We keep losing server-room jobs because our units run a compressor all winter while it's freezing outside. I want a floor-standing air conditioner for rooms with a raised floor: warm room air in at the top, cold air out through the base into the floor void. It cools from the outdoor glycol loop alone when it's cold enough, and by its own refrigeration when it isn't. It needs 40 kW either way with 27 °C return air, and 12,000 m³/h against 40 Pa in the void. At night the load drops to 10 kW, and I don't want stop-start running. Plan on 300 a year.

The finished floor is 660 mm above a slab that's out by up to 15 mm either way. Stay within 2.0 m wide and 1.05 m deep, closed up with handles included, 3.2 m from slab to ceiling, and 750 kg. The site gives us two copper tubes, EN 1057 42 x 1.5, with 30% glycol at up to 10 bar and 175 l/min, plus 400 V three-phase at 50 A. There's a wall behind and a neighbour each side, so routine service is from a 1.2 m aisle in front; no fan or filter over 30 kg for two people. Only keyholders get at fans or live parts. Several units share the void, so a stopped one mustn't let air blow back up, and no water may reach the cables below.

Factory cost should stay under €15,000, with at most €20,000 of dedicated tooling. We're an ordinary air-handling builder: sheet-metal, machining, welding, brazing and paint shops, with moulders, foundries, extruders, rubber firms and component makers to call on.

**Design reasoning**

**What the room asks of the air and the glycol**

I size for some margin: 13,500 m³/h, or 3.75 m³/s. At 46 kW that air cools by 46,300 / (3.75 × 1.2 × 1,005) = 10 K, so 27 °C return air leaves at about 17 °C. In warm weather the glycol also takes the compressor's power: 46.3 + 12.9 = 59 kW, which sets a 60 kW condenser.

**Two coils in one airstream**

One coil fed with glycol that the refrigerant chills would need an extra pump and circuit, and would lose a temperature step. Instead a glycol coil and an evaporator share one finned block, 1,550 x 1,185 mm. Two motorised ball valves send the glycol to the coil or to a brazed plate condenser.

The night load settles the compressor. Two fixed 20 kW machines would cycle at 10 kW. One scroll with an unloader runs from 10 to 100%, so down to about 4.6 kW.

**A leaning coil, with the machinery in front**

A flat coil across the cabinet would drip over its whole lower face onto the fans, and a tray under it would block the air. Two coils in a V would put one behind the other, out of reach from the aisle. So one block leans back 17 degrees. Air falls in front of it, crosses it and falls behind.

Six filters, 514 x 586 mm, lie on its face. Their fleece totals 6 × 0.484 × 0.556 = 1.61 m², so air crosses at 2.3 m/s on average. I want to stay under about 2.5 m/s, where drops start to leave wet fins.

The space in front of the slope takes a 204 mm deep shelf with compressor, condenser and switch box. A side bay for them, 440 mm wide for the box alone, would leave a coil opening of about 1.43 m² even in a 2.0 m cabinet, and 2.6 m/s. The shelf's price is that the lowest filters draw their air round it, through about 40 mm behind and 70 mm in front. The upper ones so run above the average, and the wet-coil test must watch them.

**Keeping condensate off the cables**

The tray is 1.5 mm stainless steel, because it stays wet. It runs from side wall to side wall and 70 mm past the wet face. It leans with the coil, so water collects at the rear edge and leaves by a trapped hose. The wet face overhangs, so the drops must cling to the fins on their way down.

**Fans that leave by the front**

One fan for the whole flow would be about 1.41 times the size of each of two, and 24 × 1.41³ = 67 kg. Two size 450 radial fans weigh 24 kg each. Each hangs on two rails behind a cover with six hand knobs. Two captive screws free it, and it slides about 460 mm forward to a stop before two people lift it off.

**Shutting a stopped unit**

Flaps at the fans would sit in the outlet and take pressure to hold open. A damper on the roof shuts the whole cabinet. A single centre-pivoted flap, 727 mm deep, would need a frame that high and reach 3.34 m above the slab. Four blades of 176 mm fit a 180 mm frame. One geared 10 Nm actuator turns them through levers and a link. It holds them without power, but open ones too, so a spring-return actuator must take its place.

**Doors in a 1.2 m aisle**

A single 1.8 m door could not open there, so there are two, each swinging 898 mm from its hinge. A key frees the lever. A quarter turn draws two rods 20 mm and frees four catches along the door's edge. The foam gasket pushes back with about 5 kPa × 5.4 m × 12 mm = 324 N; half falls on the catches, 40 N each. Only 24 V and an earth lead cross to a door.

**Stand and frame**

On an uneven slab the weight may rest on two feet. At the 750 kg limit that is 375 kg each with the centre of mass midway, so I take M10 feet rated at 400 kg. Where it really lies has to be worked out. They screw into a welded stand of 40 x 40 x 4 mm tube and 4 mm angle.

The cabinet frame is 2 mm folded steel, screwed together. A welded one would lock out the finished cooling unit, which is about 1.79 m wide against door openings of 805 mm. With screws, the top rails and centre post go on after it.

The air leaves through the base, so a guard of slotted 2 mm steel closes that to hands. Its two halves go in between the stand's legs, and twelve screws hold them under its rails. Slots in their outer edges pass the site's tubes and mains cable, and a hole passes the drain. The cable's slot still needs a rubber edge strip, since bare sheet could chafe the cable; there is 3 mm round it for that.

**How the pieces are made**

The tooling limit rules out a family of press tools for 300 units a year. Nearly all sheet is laser-cut and folded on a press brake, with flanges long enough for the die and holes clear of bends. Frame, doors and cladding are powder-coated. Nearly all other sheet is bare galvanised steel, which saves a coat on most of the pieces.

Damper blades and door keepers are sawn from aluminium profiles: a die gives the blade its axle socket and seal groove at no cost per piece. Water pipes are 35 x 1.5 mm copper, bent to a 53 mm radius and brazed. Linings and seals are cut from foam and felt.

Coil block, compressor, condenser, fans, valves, actuators, filters, locks, hinges and electrical devices are bought.

**Order of assembly**

1. Weld and coat the stand; add feet, lower rails and corner posts.
2. Fit the fan wall and the fan deck.
3. Aside, build the shelf with its machines and pipes, and braze the coil to them. Add side walls, tray, return riser and filters. Pressure-test and charge.
4. Lower this unit onto the deck and braze on the sockets for the site's tubes. Insulate the cold pipes, then close the frame with top rails and centre post.
5. Slide in the fans; fit guard, covers, panels, roof, damper and doors. Run the unit.

**Check against the brief**

- 40 kW either way: the coils are rated 45 kW on glycol and 46 kW on refrigerant. The fans' 2.3 kW of heat leaves 42.7 and 43.7; to be tested.
- 12,000 m³/h at 40 Pa: I expect 13,500 at 50 Pa from 2.3 kW of fans. The guard takes about 6 Pa of that and leaves 44; to be tested.
- 10 kW without cycling: met, down to about 4.6 kW.
- Width and depth: met, 1,813 mm over the hinges and 928 mm over switch knob and rear screws.
- Height: met, 2,802 mm with the damper open and its lips upright.
- Floor at 660 mm, ±15 mm: met; the feet can lower the stand by 21 mm or raise it by over 40 mm.
- 750 kg: met at a design mass of 610 kg, 10 kg of it the guard; the first unit is to be weighed.
- Glycol: connections and flow met, with sockets for 42 mm tube and at most 158 l/min. Coil, condenser, valves and strainer are rated 10 bar or more; the fittings and brazed joints are to be tested.
- 50 A: met, 34 A for the compressor and about 40 A in all.
- Front service in 1.2 m, 30 kg: met, with 24 kg fans and 0.9 kg filters.
- Keyholders only: met at the doors by their locks and from below by the guard, but missed from above. The open damper leaves 158 mm between blades, so an arm can reach the switch box's open front, which needs a screwed cover. Through an open base, someone who lifts a floor tile could reach the fans. The guard's slots are 18 mm wide and lie 829 - 656 = 173 mm below the wheels; ISO 13857 asks for 120 mm. Behind the return tube 27 x 48 mm stays open, but over 300 mm from the wheels, where 200 mm is enough. The guard's outer edges have screws only at front and back, 826 mm apart; that a hand can't pull them open is to be tested. The air test must include its resistance.
- No backflow: the damper shuts on rubber lips and felt. Leakage and actuator torque, estimated at 6 of 10 Nm, are to be tested. Missed if the power fails, since the geared actuator then leaves the damper open. A spring-return actuator must replace it, so that the damper shuts by itself; its torque and room have to be worked out.
- No water below: missed, since the cold pipes have no insulation and may sweat. The tray is to be tested with a wet coil at full air. Glycol, injection and suction lines must get closed-cell insulation, fittings included, with clamps and grommets to suit. Some pipes must move to make room for it: as drawn, the glycol drops to the coil stand 7.5 mm off the side wall, and the lower filters come out close behind the coil return. The guard's slots fit bare tubes and must grow too. The drain hose ends at the base, and the site must lead it on to a drain. The brief names no drain, so I must ask the buyer for one. A clogged one would flood the tray, which needs a float switch that stops the cooling.
- €15,000 and €20,000 of tooling: not costed. Bare galvanised sheet, one compressor and folding without press tools serve them.

Weak spots still open: if one fan stops, air can short-circuit back through it, since nothing shuts it off alone. Each needs a shutter, or the controller must stop the unit and close the damper. Glycol runs at 3.0 to 3.3 m/s in the 32 mm bore, where handbooks stop at about 2.4 to spare copper from erosion. The runs must grow to 42 x 1.5 mm, for 2.0 to 2.2 m/s, with fittings to suit. One I accept: changing a lower filter means lifting it, swinging it out and drawing it down behind the shelf.

**Next steps**

The model below doesn't have these changes yet.

1. Draw the actuator, the insulation, the wider glycol pipes, the switch box's cover, the float switch and the edge strip for the guard's cable slot, and settle how a stopped fan is shut off. All of these hold up release.
2. Settle the drain with the buyer before a unit is installed.
3. Cost and weigh the changed unit, work out its centre of mass and the load on each foot, and run the cooling, air, damper, wet-coil, guard and glycol pressure tests on it.

design.py (build123d, millimetres) builds the pieces and their assembly, and ends with product, the parts list, where each made piece names the folder of its shop programs. Its other words: bodies: what moves as one, the first standing still; joins: how the copies of a body hold; joints: a tree, each at 0 in the pose drawn; loops: pins that close a linkage; cables: drawn only; order: each copy with the way it comes from, and how far; show: about six seconds of the product at work; bends: pressed aside as the other moves; yearly: how many are made in a year; spec: the ratings, loads, sizes and flows of such a product. Part 1 of 5:

FILE: design.py
"""Downflow precision air conditioner with indirect free cooling, on its raised-floor stand."""
from math import copysign, cos, radians, sin, sqrt, tan

from build123d import *

LEFT, RIGHT, AHEAD, BEHIND, UP, DOWN = (-1, 0, 0), (1, 0, 0), (0, -1, 0), (0, 1, 0), (0, 0, 1), (0, 0, -1)
SIDES, HAND, LOW = (-1, 1), {-1: "left", 1: "right"}, (Align.CENTER, Align.CENTER, Align.MIN)

# Cabinet: x = 0 in the middle, y = 0 on the frame's front
W, D, H, BASE = 1800, 870, 1950, 660
TOP = BASE + H
T, THIN, SKIN = 2, 1.5, 1  # sheet gauges; the inside bend radius is one thickness, but for doors, panels, baffle and tray
DOOR_RADIUS, PANEL_RADIUS, BAFFLE_RADIUS, TRAY_RADIUS = 2, 2, 2, 3
CLEAR, PILOT, BOND_T = 5.3, 3.8, 0.6  # for tapping screws 4.8, and their serrated washers
M5_HOLE, M6_HOLE, M8_HOLE = 5.5, 6.6, 9
M5_STUD, M6_STUD, STANDOFF_D, STANDOFF_L, CLINCH_D = 5, 6, 7.1, 6, 6.4  # self-clinching studs, M5 standoffs and M5 nuts
# Stand
LEG, LEG_WALL, LEG_END, FOOT_PLATE, FOOT_H = 40, 4, 50, 10, 24
STAND_RAIL, BRACE, BRACE_Z, STAND_BOLT = 70, 45, 228, 250
# Frame
POST, RAIL, RAIL_LIP, MULLION, MULLION_DEPTH = 45, 40, 35, 100, 25
CORNER_SCREWS, RAIL_SCREWS, RAIL_LINE = (30, 85), (-700, -250, 250, 700), 22
GUARD_SCREWS, GUARD_SPLIT, GUARD_X, GUARD_Y, GUARD_RIM = (*RAIL_SCREWS, -60, 60), -30, 870, 6, 25  # its halves meet beside the drain hose
CLEAT_SCREWS, CLEAT_LINE = (-20, 20), 18
TIE_X, TIE_SCREWS, STAY_Z = 847.5, (2525, 2548), 1798  # the cheeks are tied to the top rail, the shelf to the centre post
PANEL_H, PANEL_EDGE, PANEL_LINE, PANEL_END, LINING = H - 2 * RAIL - 2, 25, 35, 150, 25
PANEL_Z = BASE + H / 2
SIDE_FLANGE, REAR_FLANGE, SEAL_L, SEAL_W = 20, 45, W - 2 * POST - 6, 15
# Doors, as they lie when shut; side is -1 on the left and 1 on the right
DOOR_OPEN, DOOR_WIDE, DOOR_Y, DOOR_RIM, DOOR_GAP, DOOR_H = 149, 170, -25, 16, 2, 1930
DOOR_W = W / 2 - 2 * DOOR_GAP
DOOR_X, DOOR_Z, DOOR_IN = DOOR_GAP + DOOR_W / 2, BASE + H / 2, DOOR_Y + THIN
DOOR_LINING, GASKET_W, GASKET_H = 10, 12, 18  # the firm lining squeezes the soft gasket by a quarter
LINED = DOOR_IN + DOOR_LINING
NUT_SEAT = LINED + THIN  # of strips, pocket, hinges and switch
HINGE_X, HINGE_Y, HINGE_D, HINGE_L, HINGE_Z = W / 2, -7, 13, 100, (937, 1364, 1918, 2341)
LEAF_W, LEAF_T, LEAF_STUDS = 24, 4, [(-16, z) for z in (-22, 22)]
KNUCKLE_L, HINGE_PLAY, HINGE_PIN = 50, 0.5, 6  # the post's knuckle lies between the door's two
STRIP_L, STRIP_W, STRIP_X, STRIP_Z, STRIP_STUDS = 780, 26, 460, (748, 1191, 1933, 2527), (-360, 0, 360)
DISPLAY, DISPLAY_Z, SWITCH, SWITCH_X, SWITCH_Z, SWITCH_PITCH = (110, 88), 2290, (122, 82), 475, 1630, (98, 56)
POCKET_W, POCKET_H, POCKET_D, POCKET_Z = 300, 165, 45, 1303
# Door locks: a quarter turn of the crank draws both rods in
ROD_X, ROD_Y, ROD_T, ROD_W, ROD_END, GUIDE_OFFSET = 22, DOOR_IN + 1, 4, 14, 35, 40
LOCK_Z, LOCK_SCREWS_Z, CASE_W, CASE_H, CASE_Z, DISH_Z = 1708, (24, -108, -167), 18, 12, (-178, -34), (-96, -44)
CRANK_D, THROW, ROD_PIN, SPINDLE, LINK = 36, 10, 4, 7, (5.5, 17)  # a rod's link passes the spindle between these
GUIDE_D, GUIDE_L, GUIDE_CAP = 7, ROD_T + 0.3, 2.5  # a guide's boss takes the nut's force and leaves the rod free
KEEPER_W, KEEPER_FOOT, KEEPER_GAP, CATCH_W, CATCH_T = 30, 5, 7, 18, 3
KEEPER_OUTLINE = [  # its greased ramp draws the door the last 5 mm onto the gasket
    (0, -24), (0, -2), (-KEEPER_GAP, -2), (-KEEPER_GAP, 6), (-12.2, 18), (-13.5, 18), (-13.5, -8), (-KEEPER_FOOT, -8), (-KEEPER_FOOT, -24)]
STROKE = 2 * THROW
# Fan section and covers
DECK_Z, FRONT, DECK_SCREWS, DECK_LINE = 1205, 58, (20, 45), 16
DECK_FLANGES, DECK_OPENING = (112, 60, 42, 60), (600, 480)  # rear, side, front, side
LINING_W, LINING_Z = D - 2 * POST - 6, (DECK_Z + 8 - PANEL_Z, PANEL_H / 2 - 4)
REAR_LINING_Z = {"lower": (LINING_Z[0], -8), "upper": (8, 880)}  # from the deck to the top baffle
BAY_X, FAN_PLATE, FAN_H, FAN_RUNNER, NOZZLE = 412, 630, 320, 16, 400
FAN_Y = D - 2 * T - FAN_PLATE / 2  # pushed home against the deck's rear flange
WELL_W, WELL_Z, WELL_Y, WELL_RIM = 642, 1101, (FRONT + 2 * T + 0.5, D - 2 * T - 0.5), 22  # each fan hangs under a well, level with its hatch
FAN_GAP, FAN_RAIL, FAN_SCREW, STOP_X, STOP_Y = 1, 47, (306, -290), 286, 85
COVER_W, COVER_T, COVER_GAP, COVER_SEAL, HANDLE_PITCH, LUG = 720, 2.5, STANDOFF_L - T, 6, 110, 60
FAN_COVER_H, FAN_COVER_Z, FAN_KNOBS = 452, 934, [(x, z) for x in (-316, 0, 316) for z in (-179, 179)]
MID_Y, MID_H, MID_COVER_H, MID_COVER_Z, MID_KNOBS = 265, 195, 180, 1305, [(-345, 0), (345, 0)]
HOOK_X, HOOK_W, HOOK_LIP, HOOK_SLOT = 158, 40, 6, 30  # a cover hangs on two hooks while its knobs are worked
FAN_HOOK, MID_HOOK = 181, -60  # the edges that they hang on, from the cover's middle
FAN_HATCH = (FAN_KNOBS, 20, (20 - FAN_COVER_H / 2, WELL_Z - FAN_COVER_Z), [(s * HOOK_X, FAN_HOOK + HOOK_SLOT / 2) for s in SIDES])
MID_HATCH = (MID_KNOBS, 30, (MID_HOOK, -MID_HOOK), [])
# Filter and coil pack: its y runs with the air, its z up the slope
LEAN, PACK_Y, PACK_Z = 17, 212, 1468
FILTER_W, FILTER_L, FILTER_D, FILTER_RIM, PLEATS = 514, 586, 48, 15, 24
# A lower filter is lifted by its tab over the low lip, swung out 8 degrees and drawn down between shelf and deck through the door.
# The upper one then slides down into its place; the middle ones are first pushed to one side.
FILTER_LIFT, LOW_LIP, TOP_LIP, FILTER_TAB = 13, 8, 25, 18
COIL_L = 2 * FILTER_L + FILTER_LIFT
COIL_X, COIL_BACK, COIL_ROWS, HEADER_X, HEADER_D, HAIRPINS = 777, 232, (73, 122, 166, 207), 803, 48, 12
TUBE_Z = [(i + 0.5) * COIL_L / HAIRPINS for i in range(HAIRPINS)]
CHEEK_X, CHEEK_TOP, CHEEK_HEEL, CHEEK_LAP = 875, 2560, 560, 28
TRAY_FLOOR, TRAY_Y, TRAY_WALLS = -48, (FILTER_D - THIN, COIL_BACK + 70), (27, 30, 60, 30)  # front, side, rear, side
DRAIN_Y, DRAIN_D, DRAIN_L, BAFFLE_GAP = TRAY_Y[1] - 23, 22, 50, 4
# Shelf and what stands on it
SHELF_Z, SHELF_H, SHELF_T, SHELF_Y, SHELF_D = 1823, 45, 3, FRONT + T, 204  # it ends 40 short of the filters
INSIDE, UNDER = CHEEK_X - T, SHELF_Z - SHELF_T
COND_X, COND_D, COND_Z, COND_H, STRAP_Z, STRAP_W = -718, 136, 1851, 502, (1933, 2264), 40
COMP_X, COMP_Y, COMP_D, COMP_H, COMP_FEET, COMP_FOOT = -172, 158, 200, 552, (200, 140), 5
UNLOADER_D, UNLOADER_Y, UNLOADER_Z = 36, 135, 420  # the solenoid that unloads the scrolls, behind the shell
MOUNT_H, MOUNT_NECK, MOUNT_CAP, SLEEVE_D, SLEEVE_L = 30, 19, 6, 11, 43  # the bolt clamps the sleeve, 2 clear of the rubber
SENSOR_X, SENSOR_Z, SENSING_TUBE, PROBE_D, PROBE_SCREW = (-726, -612), 1699, 6, 8, 28
# Pipework: outside diameter, wall, bend radius. The water runs are copper tube EN 1057, 35 x 1.5
WATER, SUCTION, GAS, LIQUID = (35, 1.5, 53), (28, 1.5, 45), (22, 1.2, 33), (16, 1, 25)
WATER_FITTING, LIQUID_FITTING = (39, 41), (22, 27)  # barrel, and nuts across flats
SOCKET, BRAZE_GAP, TEE_L, TEE_BRANCH = 16, 0.1, 90, 20
VALVE_L, VALVE_NECK, VALVE_FLANGE, BALL_D, BALL_BORE, STEM_D = 84, 45, (22, 48, 8), 40, 25, 14.5
UNION_LEGS, INLET_L, STRAINER_L, STOP_VALVE_L, DRIER_L, SIGHT_L, SERVICE_END = (40, 75), 110, 120, 56, 105, 100, 34
BACK_X, BACK_LEG, BACK_KNEE = -606, (330, 2250), 1950  # the condenser's return slants back and down to this y and z
SITE_TUBE, GAS_Y, SUPPLY_Y, RETURN_Y, BACK_Y = 42, 92, 164, 220, 232
SUPPLY_X, RETURN_X, TEE_X, DROP_X, DRIER_X, EXPANSION_X, DISCHARGE_X = -835, -812, -372, 848, -605, -675, -350
STRAINER_X, INJECTION_X, STEP_X, SUCTION_X, FEED_X = -695, -615, -258, -25, 810
RUN_Z, LIQUID_Z, TUCKED_Z, LOW_PORT, HIGH_PORT, RISER_END = 1747, 1702, 1790, 1878, 2326, 760
COND_VALVE_X, COIL_VALVE_X = -516, -165
# Actuators: the shaft is their z axis, and the motor's cover lies toward x
ACT_X, ACT_W, ACT_Z, ACT_SCREW, ACT_CABLE, ACT_NECK, HUB_D = (-22, 22, 72), 60, (28, 54), 19, (84, 0, 41), 27, 18
STOP_VALVE_Z, DRIER_Z, SIGHT_Z, EXPANSION_Z, DISCHARGE_Z, SUCTION_Z, LOOP_Z = 2132, 2033, 1915, 1985, 2372, 2200, 2450
COIL_PORT_Z = {"return": 1640, "supply": 1590, "suction": 1545, "liquid": 1510}
# Switch box
BOX_X, BOX_W, BOX_D, BOX_H, BOX_LIP = 615, 440, 160, 740, 25
DIN_Z, DUCTS, DIN_L = (2478, 2288, 2105, 1892), ((2383, 25), (2193, 25), (1976, 45)), 420
DUCT_L, DUCT_D, DUCT_BACK, DUCT_WALL, DUCT_SCREWS = DIN_L + 12, 80, 3, 2, (-160, 0, 160)
BOX_BACK = SHELF_Y + BOX_D - THIN
LOOM_D, LOOM_Z, CLAMP_SCREW, POWER_Y = 22, 1720, 19, 192  # the compressor's cable has a lane of its own
SILL_Z, RISE_X = 720, 865  # the left fan's lead runs below the hatches and rises behind the corner post
CABLE_X, CABLE_Y, EARTH_X, EARTH_Z = 805, 125, 815, 1660
# Damper
DAMPER_X0, DAMPER_X1, DAMPER_Y, DAMPER_D, DAMPER_H, DAMPER_RIM, BEARING_X = -875, 740, 417.5, 727, 180, 20, 690
BLADE_W, BLADE_PITCH, AXLE, LEVER, LINK_T, BUSH = 176, 180, 10, 50, 3, 20
BLADE_HUB, END_SEAL = 11, 3
LIP_L, LIP_T, LIP_ROOT, LIP_TIP, LIP_FOOT = 12, 0.8, 3.5, 0.7, 12  # a seal's lip lands on a shut blade's flank, which bends it by 2
FRONT_SEAL_DROP = 2.7  # the first blade shuts with its thick, grooved edge
GROOVE_NECK, GROOVE_W, GROOVE_LIP, GROOVE_D = 2.8, 4.6, 2, 5  # in a blade's edge, for the barbed foot of its seal
DAMPER_Z = TOP + THIN + DAMPER_H / 2
BLADE_Y = [DAMPER_Y + (i - 1.5) * BLADE_PITCH for i in range(4)]
BUSHES = [(y - DAMPER_Y, 0) for y in BLADE_Y]
BLADE_X, LEVER_X, AXLE_GRIP = (DAMPER_X0 + THIN + 2.5, BEARING_X - 2.5), BEARING_X + 7, 60
SET_SCREW_X = (BLADE_X[0] + AXLE_GRIP / 2, BLADE_X[1] - AXLE_GRIP / 2)
AXLE_X = {"end": (DAMPER_X0 - 8, BLADE_X[0] + AXLE_GRIP), "lever": (BLADE_X[1] - AXLE_GRIP, DAMPER_X1 - 3), "drive": (BLADE_X[1] - AXLE_GRIP, DAMPER_X1 + 48)}


# ---------------------------------------------------------------- features
def at(x, y, z, way):
    """The place of a fastener or fitting; its z axis points along way."""
    return Location(Plane((x, y, z), z_dir=way))


def hung(x, y):
    """A place on the shelf's underside."""
    return Pos(x, y, UNDER) * Rot(X=180)


def holes(fixings, d, place=Location(), depth=14):
    """Holes for these fasteners, in the piece that stands at place."""
    with Locations(*[place.inverse() * f for f in fixings]):
        Cylinder(d / 2, depth, mode=Mode.SUBTRACT)


def block(x, y, z, mode=Mode.ADD):
    with Locations(tuple(sum(span) / 2 for span in (x, y, z))):
        Box(*[abs(b - a) for a, b in (x, y, z)], mode=mode)


def rod(a, b, d, mode=Mode.ADD):
    way = Vector(b) - Vector(a)
    with Locations(at(*a, way)):
        Cylinder(d / 2, way.length, align=LOW, mode=mode)


def prism(sides, flats, z0, z1, mode=Mode.ADD):
    """A square or hexagon on the z axis."""
    with BuildSketch(Plane.XY.offset(z0)) as section:
        RegularPolygon(flats / 2, sides, major_radius=False, rotation=180 / sides)
    extrude(section.sketch, amount=z1 - z0, mode=mode)


def turned(*steps):
    """A stepped round body on the z axis, from (diameter, z) corners."""
    with BuildPart() as body:
        with BuildSketch(Plane.XZ):
            Polygon(*[(d / 2, z) for d, z in steps], align=None)
        revolve(axis=Axis.Z)
    return body.part


def folded(plane, points, t, length, radius=None):
    """Sheet folded along a centre line, reaching half its length to each side of the plane."""
    with BuildPart() as sheet:
        with BuildSketch(plane):
            with BuildLine():
                FilletPolyline(*points, radius=(radius or t) + t / 2)
            trace(line_width=t)
        extrude(amount=length / 2, both=True)
    return sheet.part


def flange(a, b, height, t, radius=None):
    """An edge flange on a plate from z = 0 to t that lies left of a-b; a negative height folds it down."""
    along, up, r = Vector(b) - Vector(a), 1 if height > 0 else -1, (radius or t) + t / 2
    middle = (Vector(a) + Vector(b)) / 2 + Vector(0, 0, t / 2)
    out = along.cross(Vector(UP)).normalized()
    with BuildPart() as edge:
        with BuildSketch(Plane(middle, x_dir=out, z_dir=along * -up)):
            with BuildLine():
                arc = CenterArc((0, r), r, -90, 90)
                Line(arc @ 1, (r, abs(height) - t / 2))
            trace(line_width=t)
        extrude(amount=along.length / 2, both=True)
    return edge.part


def pan(w, h, t, heights, relief=1, radius=None):
    """A plate w x h over its flanges, which stand on its -y, +x, +y and -x edges."""
    y0, x1, y1, x0 = (s * (size / 2 - (t + (radius or t)) * bool(f)) for s, size, f in zip((-1, 1, 1, -1), (h, w, h, w), heights))
    corners = [Vector(x0, y0), Vector(x1, y0), Vector(x1, y1), Vector(x0, y1)]
    with BuildPart() as plate:
        block((x0, x1), (y0, y1), (0, t))
        for i, height in enumerate(heights):
            a, b = corners[i], corners[(i + 1) % 4]
            step = (b - a).normalized() * relief
            if height:
                add(flange(a + step * bool(heights[i - 1]), b - step * bool(heights[(i + 1) % 4]), height, t, radius))
    return plate.part


def bent(points, d, radius, bore=0):
    """Rod or tube along a line of corners."""
    points = [Vector(p) for p in points]
    with BuildPart() as tube:
        with BuildLine():
            here = points[0]
            for a, b, c in zip(points, points[1:], points[2:]):
                into, out = (b - a).normalized(), (c - b).normalized()
                reach = radius * tan(radians(into.get_angle(out)) / 2)
                if (b - into * reach - here).length > 0.01:
                    Line(here, b - into * reach)
                here = b + out * reach
                TangentArc(b - into * reach, here, tangent=into)
            Line(here, points[-1])
        with BuildSketch(Plane(points[0], z_dir=points[1] - points[0])):
            Circle(d / 2)
            if bore:
                Circle(bore / 2, mode=Mode.SUBTRACT)
        sweep()
    return tube.part


def grid(x, y, dx, dy):
    return [(x + i * dx / 2, y + j * dy / 2) for i in SIDES for j in SIDES]


# ---------------------------------------------------------------- places
CORNERS = [Location((x * W / 2, y * D, 0), 90 * i) for i, (x, y) in enumerate(((-1, 0), (1, 0), (1, 1), (-1, 1)))]
LONG_FACES = [Location((0, 0, 0), 0), Location((0, D, 0), 180)]
SIDE_FACES = [Location((s * W / 2, D / 2, 0), 90 * s) for s in SIDES]
RAIL_Z = (BASE + RAIL / 2, TOP - RAIL / 2)
FACING, BACKING = Rot(X=90), Rot(X=-90)  # a plate's z toward the front, toward the back
LEGS = [c * Pos(LEG / 2, LEG / 2) for c in CORNERS]
SIDE_PANELS = [f * Pos(0, -SKIN, PANEL_Z) * BACKING for f in SIDE_FACES]
REAR_PANELS = [LONG_FACES[1] * Pos(0, -T, PANEL_Z + s * (PANEL_H + T) / 4) * BACKING for s in SIDES]
CLEATS = [Pos(0, T, BASE + RAIL), Pos(0, T, TOP - RAIL) * Rot(Y=180)]
DECK = Pos(0, (FRONT + D - T) / 2, DECK_Z) * Rot(X=180)
WELLS = [Pos(s * BAY_X, sum(WELL_Y) / 2, WELL_Z) for s in SIDES]
FAN_RAILS = [w * Rot(Z=90 - 90 * s) * Pos(WELL_W / 2, 0, -FAN_GAP - FAN_RUNNER) for w in WELLS for s in SIDES]
FAN_WALL = Pos(0, FRONT + 2 * T, BASE + RAIL) * FACING
MID_WALL = Pos(0, MID_Y + T, DECK_Z) * FACING
FANS = [Pos(s * BAY_X, FAN_Y, WELL_Z - FAN_GAP) for s in SIDES]
FAN_STOPS = [f * at(STOP_X, STOP_Y - FAN_Y, -FAN_RUNNER - T, DOWN) for f in FANS]
FAN_HATCHES = [Pos(s * BAY_X, FRONT + T, FAN_COVER_Z) * FACING for s in SIDES]
MID_HATCHES = [Pos(s * BAY_X, MID_Y, MID_COVER_Z) * FACING for s in SIDES]
COVERS = [p * Pos(Z=COVER_GAP) for p in FAN_HATCHES + MID_HATCHES]
HOOKS = [c * Pos(s * HOOK_X, z) for c, z in zip(COVERS, [FAN_HOOK] * 2 + [MID_HOOK] * 2) for s in SIDES]
PACK = Pos(0, PACK_Y, PACK_Z) * Rot(X=-LEAN)
TRAY = PACK * Pos(0, sum(TRAY_Y) / 2, TRAY_FLOOR)
DRAIN = PACK * Pos(0, DRAIN_Y, TRAY_FLOOR + THIN)
HOSE_BEND = (DRAIN * Pos(Z=-100)).position
FILTER_RAILS = [PACK, PACK * Pos(Z=COIL_L) * Rot(Y=180)]
BAFFLE = Pos((PACK * Pos(0, COIL_BACK + T + THIN / 2, COIL_L + 11)).position)
BAFFLE_SEAL = Pos(0, D - BAFFLE_GAP, BAFFLE.position.Z - 12) * BACKING
REAR_SEALS = [Pos(0, D - T, DECK_Z - 20) * BACKING, Pos(0, D - 12, PANEL_Z - T / 2)]
CHEEKS = {s: Pos(s * CHEEK_X, 0, 0) for s in SIDES}
TIES = [Pos(s * TIE_X, FRONT, TOP - RAIL) for s in SIDES]
SHELF = Pos(0, SHELF_Y + SHELF_D / 2, SHELF_Z) * Rot(X=180)
SENSOR_PLATE = Pos(sum(SENSOR_X) / 2 - 10, SHELF_Y + 2 * SHELF_T, SHELF_Z - SHELF_T)
SENSORS = [Pos(x, SHELF_Y + 2 * SHELF_T, SENSOR_Z) * FACING for x in SENSOR_X]
SENSING_HOLES = [  # behind the filters, behind the coil, and under the deck
    PACK * at(-COIL_X, FILTER_D + 10, 198, LEFT), PACK * at(17 - CHEEK_X, COIL_BACK, 300, AHEAD), at(-783, 120, DECK_Z, UP)]
PROBES = [Location(Plane((855, FRONT, 2420), UP, AHEAD)), Location(Plane((792, 200, DECK_Z), BEHIND, UP))]  # return and supply air
PIPE_PROBES = [at(SUPPLY_X, SUPPLY_Y, 1675, UP), Pos(DROP_X, GAS_Y, 1580) * Rot(Z=180)]
CONDENSER = Pos(COND_X, FRONT, COND_Z)
STRAPS = [Pos(COND_X, FRONT, z) for z in STRAP_Z]
COMPRESSOR = Pos(COMP_X, COMP_Y, SHELF_Z + MOUNT_H)
MOUNTS = [Pos(x, y, SHELF_Z) for x, y in grid(COMP_X, COMP_Y, *COMP_FEET)]
SUCTION_STUB = Vector(COMP_X - SUCTION_X, COMP_Y - GAS_Y)
SERVICE_VALVES = [Pos(DISCHARGE_X, COMP_Y, DISCHARGE_Z), Location(Plane((SUCTION_X, GAS_Y, SUCTION_Z), SUCTION_STUB, DOWN))]
TRANSDUCERS = [v * at(0, 0, -42, DOWN) for v in SERVICE_VALVES]
VALVES = [Pos(COND_VALVE_X, SUPPLY_Y, LOW_PORT), Pos(COIL_VALVE_X, SUPPLY_Y, RUN_Z) * FACING * Rot(Z=180)]

ACTUATORS = [v * Pos(Z=VALVE_NECK + ACT_NECK) for v in VALVES] + [Location(Plane((DAMPER_X1, BLADE_Y[1], DAMPER_Z), x_dir=BEHIND, z_dir=RIGHT))]
BOX = Pos(BOX_X, SHELF_Y, SHELF_Z + BOX_H / 2)
BOX_ENDS = [Pos(BOX_X, SHELF_Y + BOX_D / 2, SHELF_Z), Pos(BOX_X, SHELF_Y + BOX_D / 2, SHELF_Z + BOX_H) * Rot(X=180)]
DUCT_BACKS = [Pos(BOX_X, BOX_BACK, z) for z, _ in DUCTS]
DAMPER_SIDES = [Pos((DAMPER_X0 + DAMPER_X1) / 2, DAMPER_Y, DAMPER_Z) * Rot(Z=a) * Pos(Y=-DAMPER_D / 2) for a in (0, 180)]
IDLE_END, BEARING_WALL, DRIVE_END = (Pos(x, DAMPER_Y, DAMPER_Z) * Rot(Z=a) * FACING for x, a in ((DAMPER_X0, 90), (BEARING_X, 90), (DAMPER_X1, -90)))
BLADES = [Pos(0, y, DAMPER_Z) for y in BLADE_Y]
END_SEALS = [Pos(x + 2.5 * s, DAMPER_Y, DAMPER_Z) * Rot(Z=-90 * s) * FACING for s, x in zip(SIDES, BLADE_X)]
SIDE_SEALS = [Pos(0, DAMPER_Y + s * (DAMPER_D / 2 - THIN), DAMPER_Z - drop) * Rot(X=90 - 90 * s) for s, drop in ((1, 0), (-1, FRONT_SEAL_DROP))]

LEVERS = [b * Pos(X=LEVER_X) * Rot(X=45) for b in BLADES]
LEVER_PINS = [p * at(0, LEVER, 0, RIGHT) for p in LEVERS]
ROOF = Pos(0, D / 2, TOP)
SWING = {s: Pos(s * HINGE_X, HINGE_Y) * Rot(Z=s * DOOR_OPEN) * Pos(-s * HINGE_X, -HINGE_Y) for s in SIDES}
HINGES = {s: [Pos(s * HINGE_X, HINGE_Y, z) for z in HINGE_Z] for s in SIDES}
LEAVES = {s: [SWING[s] * h * Rot(Y=90 - 90 * s) for h in HINGES[s]] for s in SIDES}
DOORS = {s: SWING[s] * Pos(s * DOOR_X, DOOR_Y, DOOR_Z) * BACKING for s in SIDES}
STRIPS = [SWING[s] * Pos(s * STRIP_X, LINED, z) * BACKING for s in SIDES for z in STRIP_Z]
RODS = [SWING[s] * Pos(s * ROD_X, ROD_Y + ROD_T / 2, LOCK_Z) * Rot(Z=90 - 90 * s) for s in SIDES]
LOCKS = [SWING[s] * Pos(s * ROD_X, DOOR_Y, LOCK_Z) * FACING for s in SIDES]
CRANK_Z = DOOR_Y - ROD_Y - 2 * ROD_T - 0.5
CRANKS = [p * Pos(Z=CRANK_Z) * Rot(Z=-45 * s) for p, s in zip(LOCKS, SIDES)]
ROD_PINS = [SWING[s] * at(s * (ROD_X - up * THROW), ROD_Y, LOCK_Z + up * THROW, BEHIND) for s in SIDES for up in SIDES]
KEEPERS = [Pos(s * ROD_X, 0, z) * Rot(Y=180 * (z > LOCK_Z)) for s in SIDES for z in HINGE_Z]  # all open toward the lock
CATCHES = [SWING[copysign(1, k.position.X)] * k * Pos(Y=ROD_Y + ROD_T) for k in KEEPERS]
GUIDE_Z = [z + copysign(GUIDE_OFFSET, z - LOCK_Z) for z in HINGE_Z]
DISPLAY_AT, SWITCH_AT = (SWING[1] * Pos(x, DOOR_Y, z) * FACING for x, z in ((STRIP_X, DISPLAY_Z), (SWITCH_X, SWITCH_Z)))
POCKET = SWING[1] * Pos(STRIP_X, LINED, POCKET_Z) * BACKING
RISERS = [Pos(SUPPLY_X, SUPPLY_Y), Pos(RETURN_X, RETURN_Y)]
DECK_GLANDS = [Pos(CABLE_X + 30, y, DECK_Z) for y in (95, 160, 225)]
GUARD = Pos(Z=BASE - LEG_WALL - T)
GUARD_PASSES = {-1: [(p, SITE_TUBE + 6) for p in RISERS], 1: [(DECK_GLANDS[0], 26)]}  # the site's tubes and mains cable
BOX_INLETS = [Pos(CABLE_X - 10 - 60 * i, CABLE_Y, SHELF_Z) for i in range(3)]
SHELF_INLET = Pos(-325, 225, SHELF_Z)
SHELF_PASSES = {  # grommets by hole and bore
    (35, SUCTION[0]): [SHELF_INLET, Pos(SUCTION_X, GAS_Y, SHELF_Z)],
    (22, LIQUID[0]): [Pos(x, y, SHELF_Z) for x, y in ((DRIER_X, GAS_Y), (EXPANSION_X, BACK_Y), (INJECTION_X, BACK_Y))],
}
HOSE_PASS = Pos(0, HOSE_BEND.Y, DECK_Z)
PIPE_CLAMPS = {  # the tube, how far its axis lies from the sheet, and the places
    "Water clamp": (WATER, UNDER - RUN_Z, [hung(x, y) for x, y in ((-60, SUPPLY_Y), (765, SUPPLY_Y), (-130, RETURN_Y), (745, RETURN_Y))]),
    "Suction clamp": (SUCTION, UNDER - RUN_Z, [hung(30, GAS_Y)]),
    "Short clamp": (LIQUID, UNDER - TUCKED_Z, [hung(-430, GAS_Y)]),
    "Long clamp": (LIQUID, UNDER - LIQUID_Z, [hung(-90, GAS_Y)]),
    "Supply clamp": (WATER, SUPPLY_X + W / 2 - 2 * T, [Pos(2 * T - W / 2, SUPPLY_Y, DECK_Z - 45) * Rot(Y=90)]),
    "Return clamp": (WATER, RETURN_X + W / 2 - 2 * T, [Pos(2 * T - W / 2, RETURN_Y, DECK_Z - 25) * Rot(Y=90)]),
}
CLAMP_EAR, CLAMP_EAR_T, CAPPED = 9, 4, ("Suction clamp", "Short clamp", "Long clamp")
CAPS = [(size[0], p * Pos(Z=reach) * Rot(X=180)) for name in CAPPED for size, reach, (p,) in [PIPE_CLAMPS[name]]]
CAP_SCREWS = [p * at(0, s * (d / 2 + CLAMP_EAR), -CLAMP_EAR_T, DOWN) for d, p in CAPS for s in SIDES]
CLAMPS = {  # the cables pass along x
    "shelf": [hung(x, y) for y in (CABLE_Y, POWER_Y) for x in (70, 330)],
    "cheek": [Location(Plane((CHEEK_X - 32, FRONT, LOOM_Z), UP, AHEAD))],
    "door": [SWING[1] * Location(Plane((780, DOOR_IN, LOOM_Z), RIGHT, BEHIND))],
    "fan wall": [Location(Plane((x, FRONT + 2 * T, z), run, BEHIND)) for x, z, run in ((0, SILL_Z, RIGHT), (RISE_X, SILL_Z + 100, DOWN))],
}
LID_INLET, ROOF_GLAND = Pos(CABLE_X - 10, CABLE_Y, SHELF_Z + BOX_H), Pos(DAMPER_X1 + 25, BLADE_Y[2] - 40, TOP + THIN)


# ---------------------------------------------------------------- fasteners, by what they hold
def on_legs(corner, u, z):
    """The same place on both legs of a corner post."""
    return [corner * at(u, 0, z, AHEAD), corner * at(0, u, z, LEFT)]


PANEL_LEVELS = [p.position.Z + s * (PANEL_H / 4 - PANEL_END) for p in REAR_PANELS for s in SIDES]
SCREWS = {
    "base": [f for c in CORNERS for u in CORNER_SCREWS for f in on_legs(c, u, RAIL_Z[0])],
    "top": [f for c in CORNERS for u in CORNER_SCREWS for f in on_legs(c, u, RAIL_Z[1])],
    "low cleat": [CLEATS[0] * at(x, RAIL_LINE - T, T, UP) for x in CLEAT_SCREWS],
    "high cleat": [CLEATS[1] * at(x, RAIL_LINE - T, T, UP) for x in CLEAT_SCREWS],
    "mullion": [c * at(x, -T, CLEAT_LINE, AHEAD) for c in CLEATS for x in CLEAT_SCREWS],
    "keepers": [k * at(x, -KEEPER_FOOT, -16, AHEAD) for k in KEEPERS for x in (-7.5, 7.5)],
    "deck": [at(s * W / 2, y, DECK_Z - z, (s, 0, 0)) for s in SIDES for y in (DECK_LINE, D - DECK_LINE) for z in DECK_SCREWS],
    "deck rear": [at(s * (W / 2 - DECK_LINE), D, DECK_Z - z, BEHIND) for s in SIDES for z in DECK_SCREWS],
    "wells": [at(s * BAY_X + u * (WELL_W / 2 + 12), y, DECK_Z, UP) for s in SIDES for u in SIDES for y in (85, 462.5, 840)],
    "deck front": [at(s * BAY_X + x, FRONT, DECK_Z - 22, AHEAD) for s in SIDES for x in (-300, -100, 100, 300)],
    "fan wall": [at(x, RAIL_LINE, BASE + RAIL + T, UP) for x in RAIL_SCREWS],
    "guard": [f * at(x, RAIL_LINE, BASE - LEG_WALL - T, DOWN) for f in LONG_FACES for x in GUARD_SCREWS],
    "cheeks": [at(s * (CHEEK_X + 11), y, DECK_Z + T, UP) for s in SIDES for y in (90, 240, 390, 540)],
    "ties": [at(s * TIE_X, FRONT - SHELF_T, z, AHEAD) for s in SIDES for z in TIE_SCREWS],
    "tie rail": [at(s * TIE_X, RAIL_LINE, TOP - RAIL - SHELF_T, DOWN) for s in SIDES],
    "stay post": [at(s * MULLION / 2, 15, STAY_Z, (s, 0, 0)) for s in SIDES],
    "middle wall": [at(x, MID_Y + 15, DECK_Z - T, DOWN) for x in (-800, 0, 800)],
    "coil": [PACK * at(s * (COIL_X - 15), COIL_BACK + T, z, BEHIND) for s in SIDES for z in range(100, 1100, 330)],
    "tray": [PACK * at(x, TRAY_Y[0], TRAY_FLOOR + 17, AHEAD) for x in RAIL_SCREWS],
    "tray ends": [PACK * at(s * CHEEK_X, COIL_BACK - 60, TRAY_FLOOR + 20, (s, 0, 0)) for s in SIDES],
    "baffle": [PACK * at(s * (CHEEK_X - 35), COIL_BACK + T + THIN, COIL_L - 17, BEHIND) for s in SIDES],
    "low rail": [FILTER_RAILS[0] * at(x, FILTER_D - THIN, -12, AHEAD) for x in RAIL_SCREWS],
    "high rail": [FILTER_RAILS[1] * at(x, FILTER_D - THIN, -12, AHEAD) for x in RAIL_SCREWS],
    "sensor plate": [SENSOR_PLATE * at(x, 60, SHELF_T, UP) for x in (-15, 25)],
    "sensors": [p * at(x, 0, -T, DOWN) for p in SENSORS for x in (-15, 15)],
    "straps": [at(25 - CHEEK_X, FRONT - THIN, z, AHEAD) for z in STRAP_Z],
    "damper actuator": [ACTUATORS[2] * Pos(0, s * ACT_SCREW, 3) for s in SIDES],
    "probes": [p * at(s * PROBE_SCREW, 0, 3, UP) for p in PROBES for s in SIDES],
    "box ends": [e * at(s * BOX_W / 2, y, 12, (s, 0, 0)) for e in BOX_ENDS for s in SIDES for y in (-45, 45)],
    "box": [at(x, y, SHELF_Z - SHELF_T, DOWN) for x, y in grid(BOX_X - 90, SHELF_Y + 55, 200, 50)],
    "box rails": [at(BOX_X + s * (DIN_L / 2 - 10), BOX_BACK + THIN, z, BEHIND) for z in DIN_Z for s in SIDES],
    **{f"duct {i}": [p * at(x, -DUCT_BACK, 0, AHEAD) for x in DUCT_SCREWS] for i, p in enumerate(DUCT_BACKS)},
    "side panels": [f * at(s * (D / 2 - PANEL_LINE), -SKIN, z, AHEAD) for f in SIDE_FACES for s in SIDES for z in PANEL_LEVELS],
    "rear panels": [at(s * (W / 2 - PANEL_LINE), D + T, z, BEHIND) for s in SIDES for z in PANEL_LEVELS],
    "roof": [f * at(x, RAIL_LINE, TOP + THIN, UP) for f in LONG_FACES for x in RAIL_SCREWS],
    "damper": [p * at(x, 16, THIN - DAMPER_H / 2, UP) for p in DAMPER_SIDES for x in (-700, 0, 700)],
    **{f"{sheet} clamp": [p * at(0, -CLAMP_SCREW, -t, DOWN) for p in CLAMPS[sheet]]
       for sheet, t in (("shelf", SHELF_T), ("cheek", T), ("door", THIN), ("fan wall", T))},
}
RELIEF_D, LINING_RELIEFS = 12, [  # round the heads of the tray's screws
    at(s * (D / 2 - f.position.Y), -LINING / 2, f.position.Z - PANEL_Z, BEHIND) for s, f in zip(SIDES, SCREWS["tray ends"])]
BONDS = {  # serrated washers bite through the paint and earth each post, rail and panel
    key: SCREWS[key][::step] for key, step in {"base": 2, "top": 2, "mullion": 4, "deck": 2, "side panels": 8, "rear panels": 2, "roof": 8}.items()}
LONG_SCREWS = {key: SCREWS[key] for key in (  # into plastic, or through a keeper or the stand
    "keepers", "sensors", "shelf clamp", "cheek clamp", "door clamp", "fan wall clamp", "guard")}
SHORT_SCREWS = {key: [f * Pos(Z=BOND_T * (f in BONDS.get(key, ()))) for f in places] for key, places in SCREWS.items() if key not in LONG_SCREWS}
BOLTS = {"stand": [f * at(s * STAND_BOLT, LEG / 2, BASE - LEG_WALL, DOWN) for f in SIDE_FACES for s in SIDES]}
FAN_SCREWS = [f * at(s * FAN_SCREW[0], FAN_SCREW[1], -FAN_RUNNER - T, DOWN) for f in FANS for s in SIDES]
ACTUATOR_SCREWS = {i: [p * Pos(0, s * ACT_SCREW, 3) for s in SIDES] for i, p in enumerate(ACTUATORS[:2])}
CLAMP_STUDS = {name: [p * Pos(Z=-(SHELF_T if p.position.Z > DECK_Z else T)) for p in places] for name, (_, _, places) in PIPE_CLAMPS.items()}
NUTS = {
    "stand": [b * at(0, 0, -LEG_WALL - T, DOWN) for b in BOLTS["stand"]],
    "compressor": [m * at(0, 0, -SHELF_T, DOWN) for m in MOUNTS],
}
CHEEK_STUDS = {s: [at(s * CHEEK_X, SHELF_Y + y, SHELF_Z - 27, (-s, 0, 0)) for y in (30, SHELF_D / 2, SHELF_D - 30)] for s in SIDES}
CHEEK_NUTS = {s: [p * Pos(Z=T + SHELF_T) for p in CHEEK_STUDS[s]] for s in SIDES}
STRAP_STUDS = [at(-CHEEK_X, FRONT + COND_D + 20, z, RIGHT) for z in STRAP_Z]
CHEEK_STUDS[-1] += STRAP_STUDS
CHEEK_NUTS[-1] += [p * Pos(Z=T + THIN) for p in STRAP_STUDS]
STAY_STUDS = [at(s * 25, SHELF_Y + SHELF_T, STAY_Z, AHEAD) for s in SIDES]
EARTHS = {  # earth studs, their lugs pointing up
    **{f"{HAND[s]} cheek": [Location(Plane((s * CHEEK_X, CABLE_Y, EARTH_Z - z), UP, (-s, 0, 0))) for z in (0, 60)[:1 + (s > 0)]] for s in SIDES},
    **{f"{HAND[s]} door": [SWING[s] * Location(Plane((s * EARTH_X, DOOR_Y, EARTH_Z), UP, BEHIND))] for s in SIDES},
}
EARTH_SEATS = {sheet: [p * Pos(Z=T if "cheek" in sheet else THIN) for p in studs] for sheet, studs in EARTHS.items()}
KNOBS = [c * Pos(x, z, COVER_T) for c, spots in zip(COVERS, [FAN_KNOBS] * 2 + [MID_KNOBS] * 2) for x, z in spots]
STANDOFFS = {  # the knobs clamp the covers on these, with the seals squeezed by a third
    "fan wall": [p * Pos(x, z, -T) for p in FAN_HATCHES for x, z in FAN_KNOBS],
    "middle wall": [p * Pos(x, z, -T) for p in MID_HATCHES for x, z in MID_KNOBS],
}
HANDLE_SCREWS = {i: [c * at(s * HANDLE_PITCH / 2, 0, 0, DOWN) for s in SIDES] for i, c in enumerate(COVERS)}
DOOR_STUDS = {s: [SWING[s] * at(s * STRIP_X + x, DOOR_Y, z, BEHIND) for z in STRIP_Z for x in STRIP_STUDS]
              + [p * at(x, DOOR_Y - HINGE_Y, z, BEHIND) for p in LEAVES[s] for x, z in LEAF_STUDS] for s in SIDES}
POCKET_STUDS = [POCKET * Pos(x, y, DOOR_Y - LINED) for x, y in grid(0, 0, POCKET_W + 32, POCKET_H - 30)]
DOOR_STUDS[1] += POCKET_STUDS + [SWITCH_AT * at(x, y, 0, DOWN) for x, y in grid(0, 0, *SWITCH_PITCH)]
GUIDE_STUDS = {s: [SWING[s] * Pos(s * ROD_X, DOOR_Y, z) * BACKING for z in GUIDE_Z] for s in SIDES}
LINING_NUTS = {s: [p * Pos(Z=NUT_SEAT - DOOR_Y) for p in DOOR_STUDS[s]] for s in SIDES}
GUIDE_NUTS = {s: [p * Pos(Z=ROD_Y - DOOR_Y + GUIDE_L + GUIDE_CAP) for p in GUIDE_STUDS[s]] for s in SIDES}
GUIDE_WASHERS = {s: [p * Pos(Z=THIN) for p in GUIDE_STUDS[s]] for s in SIDES}
LOCK_SCREWS = {s: [p * at(0, LOCK_SCREWS_Z[0], -THIN, DOWN), p * at(0, 0, CRANK_Z, DOWN)] for p, s in zip(LOCKS, SIDES)}
CASE_SCREWS = {s: [p * at(0, z, -THIN - CASE_H, DOWN) for z in LOCK_SCREWS_Z[1:]] for p, s in zip(LOCKS, SIDES)}


# ---------------------------------------------------------------- stand
def make_stand_leg():
    with BuildPart() as leg:
        with BuildSketch():
            RectangleRounded(LEG, LEG, LEG_WALL + 1)
            RectangleRounded(LEG - 2 * LEG_WALL, LEG - 2 * LEG_WALL, 1, mode=Mode.SUBTRACT)
        extrude(amount=BASE - LEG_END - FOOT_PLATE)
    return leg.part


def make_foot_plate():
    with BuildPart() as plate:
        with BuildSketch():
            RectangleRounded(LEG, LEG, LEG_WALL + 1)
            Circle(5, mode=Mode.SUBTRACT)  # M10 for the levelling foot
        extrude(amount=FOOT_PLATE)
    return plate.part


def stand_angle(span, height, bolts=()):
    """Rolled angle between two legs, its corner on the x axis."""
    with BuildPart() as rail:
        with BuildSketch(Plane.YZ):
            Polygon((0, 0), (LEG, 0), (LEG, LEG_WALL), (LEG_WALL, LEG_WALL), (LEG_WALL, height), (0, height), align=None)
        extrude(amount=span / 2 - LEG, both=True)
        for x in bolts:
            holes([Pos(x, LEG / 2)], M8_HOLE)
    return rail.part

def make_long_stand_rail():
    with BuildPart() as rail:
        add(stand_angle(W, STAND_RAIL))
        holes([Pos(x, RAIL_LINE) for x in GUARD_SCREWS], CLEAR)
    return rail.part


def make_side_stand_rail():
    return stand_angle(D, STAND_RAIL, (-STAND_BOLT, STAND_BOLT))


def make_long_brace():
    return stand_angle(W, BRACE)


def make_side_brace():
    return stand_angle(D, BRACE)


def guard(side):
    """Half of the grille that keeps hands out of the base. Its outer edge laps under the stand's side rail."""
    x, reach = GUARD_SPLIT + side * (1 + 2 * T), D / 2 - GUARD_Y
    with BuildPart() as half:
        block((x, side * GUARD_X), (GUARD_Y, D - GUARD_Y), (0, T))
        add(flange((x, D / 2 + side * reach), (x, D / 2 - side * reach), -GUARD_RIM, T))
        for y in (0, D - LEG - 2):  # clears the legs
            block((side * (W / 2 - LEG - 2), side * W), (y, y + LEG + 2), (0, T), Mode.SUBTRACT)
        with BuildSketch():
            with Locations((side * BAY_X, D / 2)):
                with GridLocations(22, 196, 33, 4):
                    Rectangle(18, 186)
            for place, d in GUARD_PASSES[side]:  # open to the edge, so that the guard goes on round them
                u, v = place.position.X, place.position.Y
                with Locations((u, v)):
                    Circle(d / 2)
                with Locations(((u + side * W / 2) / 2, v)):
                    Rectangle(W / 2 - abs(u), d)
        extrude(amount=T, mode=Mode.SUBTRACT)
        holes(SCREWS["guard"], CLEAR, GUARD)
        holes([Pos(0, HOSE_BEND.Y + 180)], DRAIN_D + 12)
    return half.part


def make_left_guard():
    return guard(-1)


def make_right_guard():
    return guard(1)


# ---------------------------------------------------------------- frame and panels
def make_corner_post():
    with BuildPart() as post:
        add(folded(Plane.XY, [(POST, T / 2), (T / 2, T / 2), (T / 2, POST)], T, H))
        spots = [(CORNER_SCREWS[0], z) for z in RAIL_Z] + [(DECK_LINE, DECK_Z - z) for z in DECK_SCREWS]
        holes([f for u, z in spots for f in on_legs(Pos(), u, z - PANEL_Z)], CLEAR)
        holes([f for z in PANEL_LEVELS for f in on_legs(Pos(), PANEL_LINE, z - PANEL_Z)], PILOT)
    return post.part


def frame_rail(span):
    z = (RAIL - T) / 2
    with BuildPart() as rail:
        add(folded(Plane.YZ, [(RAIL_LIP, -z), (T / 2, -z), (T / 2, z), (RAIL_LIP, z)], T, span - 2 * POST))
        holes([at(s * (span / 2 - CORNER_SCREWS[1]), 0, 0, AHEAD) for s in SIDES], CLEAR)
    return rail.part


def make_long_rail():
    with BuildPart() as rail:
        add(frame_rail(W))
        holes([Pos(x, RAIL_LINE) for x in GUARD_SCREWS + CLEAT_SCREWS], PILOT, depth=RAIL)
        holes(SCREWS["tie rail"], PILOT, Pos(Z=RAIL_Z[1]))
    return rail.part


def make_side_rail():
    with BuildPart() as rail:
        add(frame_rail(D))
        holes([Pos(s * STAND_BOLT, LEG / 2, -RAIL / 2) for s in SIDES], M8_HOLE)
    return rail.part

def make_corner_bracket():
    reach, middle = CORNER_SCREWS[1] + 15, 1.5 * T
    with BuildPart() as bracket:
        add(folded(Plane.XY, [(reach, middle), (middle, middle), (middle, reach)], T, RAIL - 10))
        holes([f for u in CORNER_SCREWS for f in on_legs(Pos(), u, 0)], PILOT)
    return bracket.part


def make_centre_post():
    x = (MULLION - T) / 2
    with BuildPart() as post:
        add(folded(Plane.XY, [(-x, MULLION_DEPTH), (-x, T / 2), (x, T / 2), (x, MULLION_DEPTH)], T, H - 2 * RAIL))
        holes(SCREWS["mullion"] + SCREWS["stay post"], CLEAR, Pos(Z=PANEL_Z))
        holes(SCREWS["keepers"], PILOT, Pos(Z=PANEL_Z), 20)
    return post.part


def make_post_cleat():
    with BuildPart() as cleat:
        add(folded(Plane.YZ, [(RAIL_LIP - T, T / 2), (T / 2, T / 2), (T / 2, CLEAT_LINE + 12)], T, MULLION - 30))
        holes(SCREWS["low cleat"], CLEAR, CLEATS[0])
        holes(SCREWS["mullion"], PILOT, CLEATS[0])
    return cleat.part


def make_cheek_tie():
    half = SHELF_T / 2
    with BuildPart() as tie:
        add(folded(Plane.YZ, [(10 - FRONT, -half), (-half, -half), (-half, -56)], SHELF_T, 30))
        holes(SCREWS["ties"] + SCREWS["tie rail"], CLEAR, TIES[0])
    return tie.part


def make_shelf_stay():
    x, y = MULLION / 2 - 1.5 * T, SHELF_Y - T / 2
    with BuildPart() as stay:
        add(folded(Plane.XY, [(-x, 6), (-x, y), (x, y), (x, 6)], T, 36))
        holes(STAY_STUDS, M6_HOLE, Pos(Z=STAY_Z))
        holes(SCREWS["stay post"], PILOT, Pos(Z=STAY_Z))
    return stay.part


def panel(span, height, t, rim, setback, screws, place):
    """Lies on two posts; its flanges stiffen it between them."""
    x, y = span / 2 - setback, height / 2 - t - PANEL_RADIUS
    with BuildPart() as sheet:
        block((PANEL_EDGE - span / 2, span / 2 - PANEL_EDGE), (-y, y), (0, t))
        for s in SIDES:
            add(flange((s * x, s * y), (-s * x, s * y), rim, t, PANEL_RADIUS))
        holes(screws, CLEAR, place)
    return sheet.part


def make_side_panel():
    return panel(D, PANEL_H, SKIN, SIDE_FLANGE, FRONT + 3 * T, SCREWS["side panels"], SIDE_PANELS[0])


def make_rear_panel():
    # It bears the fans' suction
    return panel(W, PANEL_H / 2 - T / 2, T, REAR_FLANGE, POST + 3, SCREWS["rear panels"], REAR_PANELS[0])


def foam_strip(gap):
    """Squeezed by a third in its gap."""
    with BuildPart() as strip:
        Box(SEAL_L, SEAL_W, 1.5 * gap, align=LOW)
    return strip.part


def make_side_lining():
    with BuildPart() as lining:
        block((-LINING_W / 2, LINING_W / 2), (-LINING / 2, LINING / 2), LINING_Z)
        holes(LINING_RELIEFS, RELIEF_D, depth=3 * LINING)
    return lining.part


def rear_lining(half):
    """Keeps the panel behind the coils from sweating."""
    with BuildPart() as lining:
        block((-SEAL_L / 2, SEAL_L / 2), (-LINING / 2, LINING / 2), REAR_LINING_Z[half])
    return lining.part


def make_lower_rear_lining():
    return rear_lining("lower")


def make_upper_rear_lining():
    return rear_lining("upper")


def make_roof():
    with BuildPart() as roof:
        with BuildSketch():
            RectangleRounded(W, D, 2 * T)
            with Locations(((DAMPER_X0 + BEARING_X) / 2, DAMPER_Y - D / 2)):
                RectangleRounded(BEARING_X - DAMPER_X0 - 10, DAMPER_D - 56, 5, mode=Mode.SUBTRACT)
        extrude(amount=THIN)
        holes(SCREWS["roof"], CLEAR, ROOF)
        holes(SCREWS["damper"], PILOT, ROOF)
        holes([ROOF_GLAND], 12.2, ROOF)
    return roof.part


def make_door_gasket():
    w, h = W / 2 - POST - MULLION / 2, H - 2 * RAIL
    with BuildPart() as gasket:
        with BuildSketch():
            RectangleRounded(w + 2 * GASKET_W, h + 2 * GASKET_W, GASKET_W)
            Rectangle(w, h, mode=Mode.SUBTRACT)
        extrude(amount=GASKET_H)
    return gasket.part


# ---------------------------------------------------------------- fan section
def make_fan_deck():
    half = (D - T - FRONT) / 2
    with BuildPart() as deck:
        add(pan(W - 2 * T, 2 * half, T, DECK_FLANGES))
        for s in SIDES:  # ears that reach the front posts
            block((s * (W / 2 - T), s * (W / 2 - 2 * T)), (half - 10, half + FRONT - 4), (4 * T, DECK_FLANGES[1]))
        with BuildSketch():
            with Locations(*[(s * BAY_X, DECK.position.Y - FAN_Y) for s in SIDES]):
                RectangleRounded(*DECK_OPENING, 20)
        extrude(amount=T, mode=Mode.SUBTRACT)
        holes(SCREWS["deck"] + SCREWS["deck rear"] + SCREWS["cheeks"] + SCREWS["probes"], PILOT, DECK, 12)
        holes(SCREWS["deck front"] + SCREWS["middle wall"] + SCREWS["wells"], CLEAR, DECK)
        holes(CLAMP_STUDS["Supply clamp"] + CLAMP_STUDS["Return clamp"], M6_STUD, DECK)
        holes([p * Pos(Z=DECK_Z) for p in RISERS], 50, DECK)
        holes(DECK_GLANDS, 32.2, DECK)
        holes([HOSE_PASS], 35, DECK)
        holes(PROBES[1:], PROBE_D + 0.5, DECK)
        holes(SENSING_HOLES[2:], SENSING_TUBE, DECK)
    return deck.part


def make_fan_well():
    """A top-hat duct from the deck down to a fan; the fan wall and the deck's rear flange close its ends."""
    x, top, length = (WELL_W - T) / 2, DECK_Z - WELL_Z - 1.5 * T, WELL_Y[1] - WELL_Y[0]
    half = [(WELL_W / 2 + WELL_RIM, top), (x, top), (x, T / 2)]
    with BuildPart() as well:
        add(folded(Plane.XZ, half + [(-u, v) for u, v in reversed(half)], T, length))
        block((-W, W), (length / 2 - 3, length), (top - 6, top + T), Mode.SUBTRACT)  # clears the deck's bend
        holes(FANS[:1], NOZZLE + 20, WELLS[0])
        holes(SCREWS["wells"], PILOT, WELLS[0])
    return well.part


def make_fan_rail():
    """The same both ways round."""
    middle = sum(WELL_Y) / 2
    with BuildPart() as rail:
        add(folded(Plane.XZ, [(T - FAN_RAIL, -T / 2), (T / 2, -T / 2), (T / 2, FAN_RAIL - T)], T, WELL_Y[1] - WELL_Y[0]))
        holes([Pos(FAN_SCREW[0] - WELL_W / 2, s * (FAN_Y + FAN_SCREW[1] - middle)) for s in SIDES], M6_HOLE)
        holes([Pos(STOP_X - WELL_W / 2, STOP_Y - middle)], CLINCH_D)
    return rail.part


def hatch(knobs, rim, heights, slots):
    """The opening behind a cover, with a lug for each knob that lies within it, and slots for hooks above it."""
    with BuildSketch() as opening:
        with Locations((0, sum(heights) / 2)):
            Rectangle(COVER_W - 2 * rim, heights[1] - heights[0])
        with Locations(*[tuple(v + copysign(LUG / 2 - 10, v) * bool(v) for v in knob) for knob in knobs]):
            Rectangle(LUG, LUG, mode=Mode.SUBTRACT)
        for slot in slots:
            with Locations(slot):
                Rectangle(HOOK_W + 11, HOOK_SLOT)
        fillet(opening.vertices(), 5)
    return opening.sketch


def make_fan_wall():
    x, notch = W / 2 - 5, MULLION / 2 + 5
    with BuildPart() as wall:
        block((-x, x), (2 * T, DECK_Z - BASE - RAIL - 3 * T), (0, T))
        add(flange((-x, 2 * T), (x, 2 * T), FRONT - 6, T))
        block((-notch, notch), (0, T), (FRONT + T - RAIL_LIP, FRONT), Mode.SUBTRACT)  # for the centre post and its cleat
        with BuildSketch():
            with Locations(*[(s * BAY_X, FAN_COVER_Z - BASE - RAIL) for s in SIDES]):
                add(hatch(*FAN_HATCH))
        extrude(amount=T, mode=Mode.SUBTRACT)
        holes(SCREWS["deck front"], PILOT, FAN_WALL)
        holes(SCREWS["fan wall"] + SCREWS["fan wall clamp"], CLEAR, FAN_WALL)
        holes(STANDOFFS["fan wall"], STANDOFF_D, FAN_WALL)
    return wall.part


def make_middle_wall():
    with BuildPart() as wall:
        with Locations((0, MID_H / 2)):
            add(pan(2 * INSIDE - 1, MID_H, T, (-27, -27, 0, -27)))
        for s in SIDES:  # the side flanges end under the tray
            block((s * (INSIDE - 5), s * W), (MID_H - 10, MID_H), (-30, T), Mode.SUBTRACT)
        with BuildSketch():
            with Locations(*[(s * BAY_X, MID_COVER_Z - DECK_Z) for s in SIDES]):
                add(hatch(*MID_HATCH))
        extrude(amount=T, mode=Mode.SUBTRACT)
        holes(SCREWS["middle wall"], PILOT, MID_WALL)
        holes(STANDOFFS["middle wall"], STANDOFF_D, MID_WALL)
    return wall.part


def cover(height, knobs):
    with BuildPart() as plate:
        with BuildSketch():
            RectangleRounded(COVER_W, height, 3)
            with Locations(*knobs, *[(s * HANDLE_PITCH / 2, 0) for s in SIDES]):
                Circle(M5_HOLE / 2, mode=Mode.SUBTRACT)
        extrude(amount=COVER_T)
    return plate.part


def make_cover_rib():
    """Keeps a middle cover flat on its seal between the two knobs."""
    with BuildPart() as rib:
        add(folded(Plane.YZ, [(-30, -20), (-30, -THIN / 2), (30, -THIN / 2), (30, -20)], THIN, COVER_W - 80))
        holes(HANDLE_SCREWS[2], 14, COVERS[2])
    return rib.part


def make_cover_hook():
    """Its step lies on the wall's edge and its lip behind the wall."""
    step = -COVER_GAP - T - 5 - THIN / 2
    return folded(Plane.YZ, [(20, -THIN / 2), (THIN / 2, -THIN / 2), (THIN / 2, step), (-HOOK_LIP, step)], THIN, HOOK_W)


def cover_seal(height, opening):
    with BuildPart() as seal:
        with BuildSketch():
            RectangleRounded(COVER_W, height, 3)
            add(hatch(*opening), mode=Mode.SUBTRACT)
            with Locations(*opening[0]):
                Circle(4, mode=Mode.SUBTRACT)
        extrude(amount=COVER_SEAL)
    return seal.part


def make_fan_cover():
    return cover(FAN_COVER_H, FAN_KNOBS)
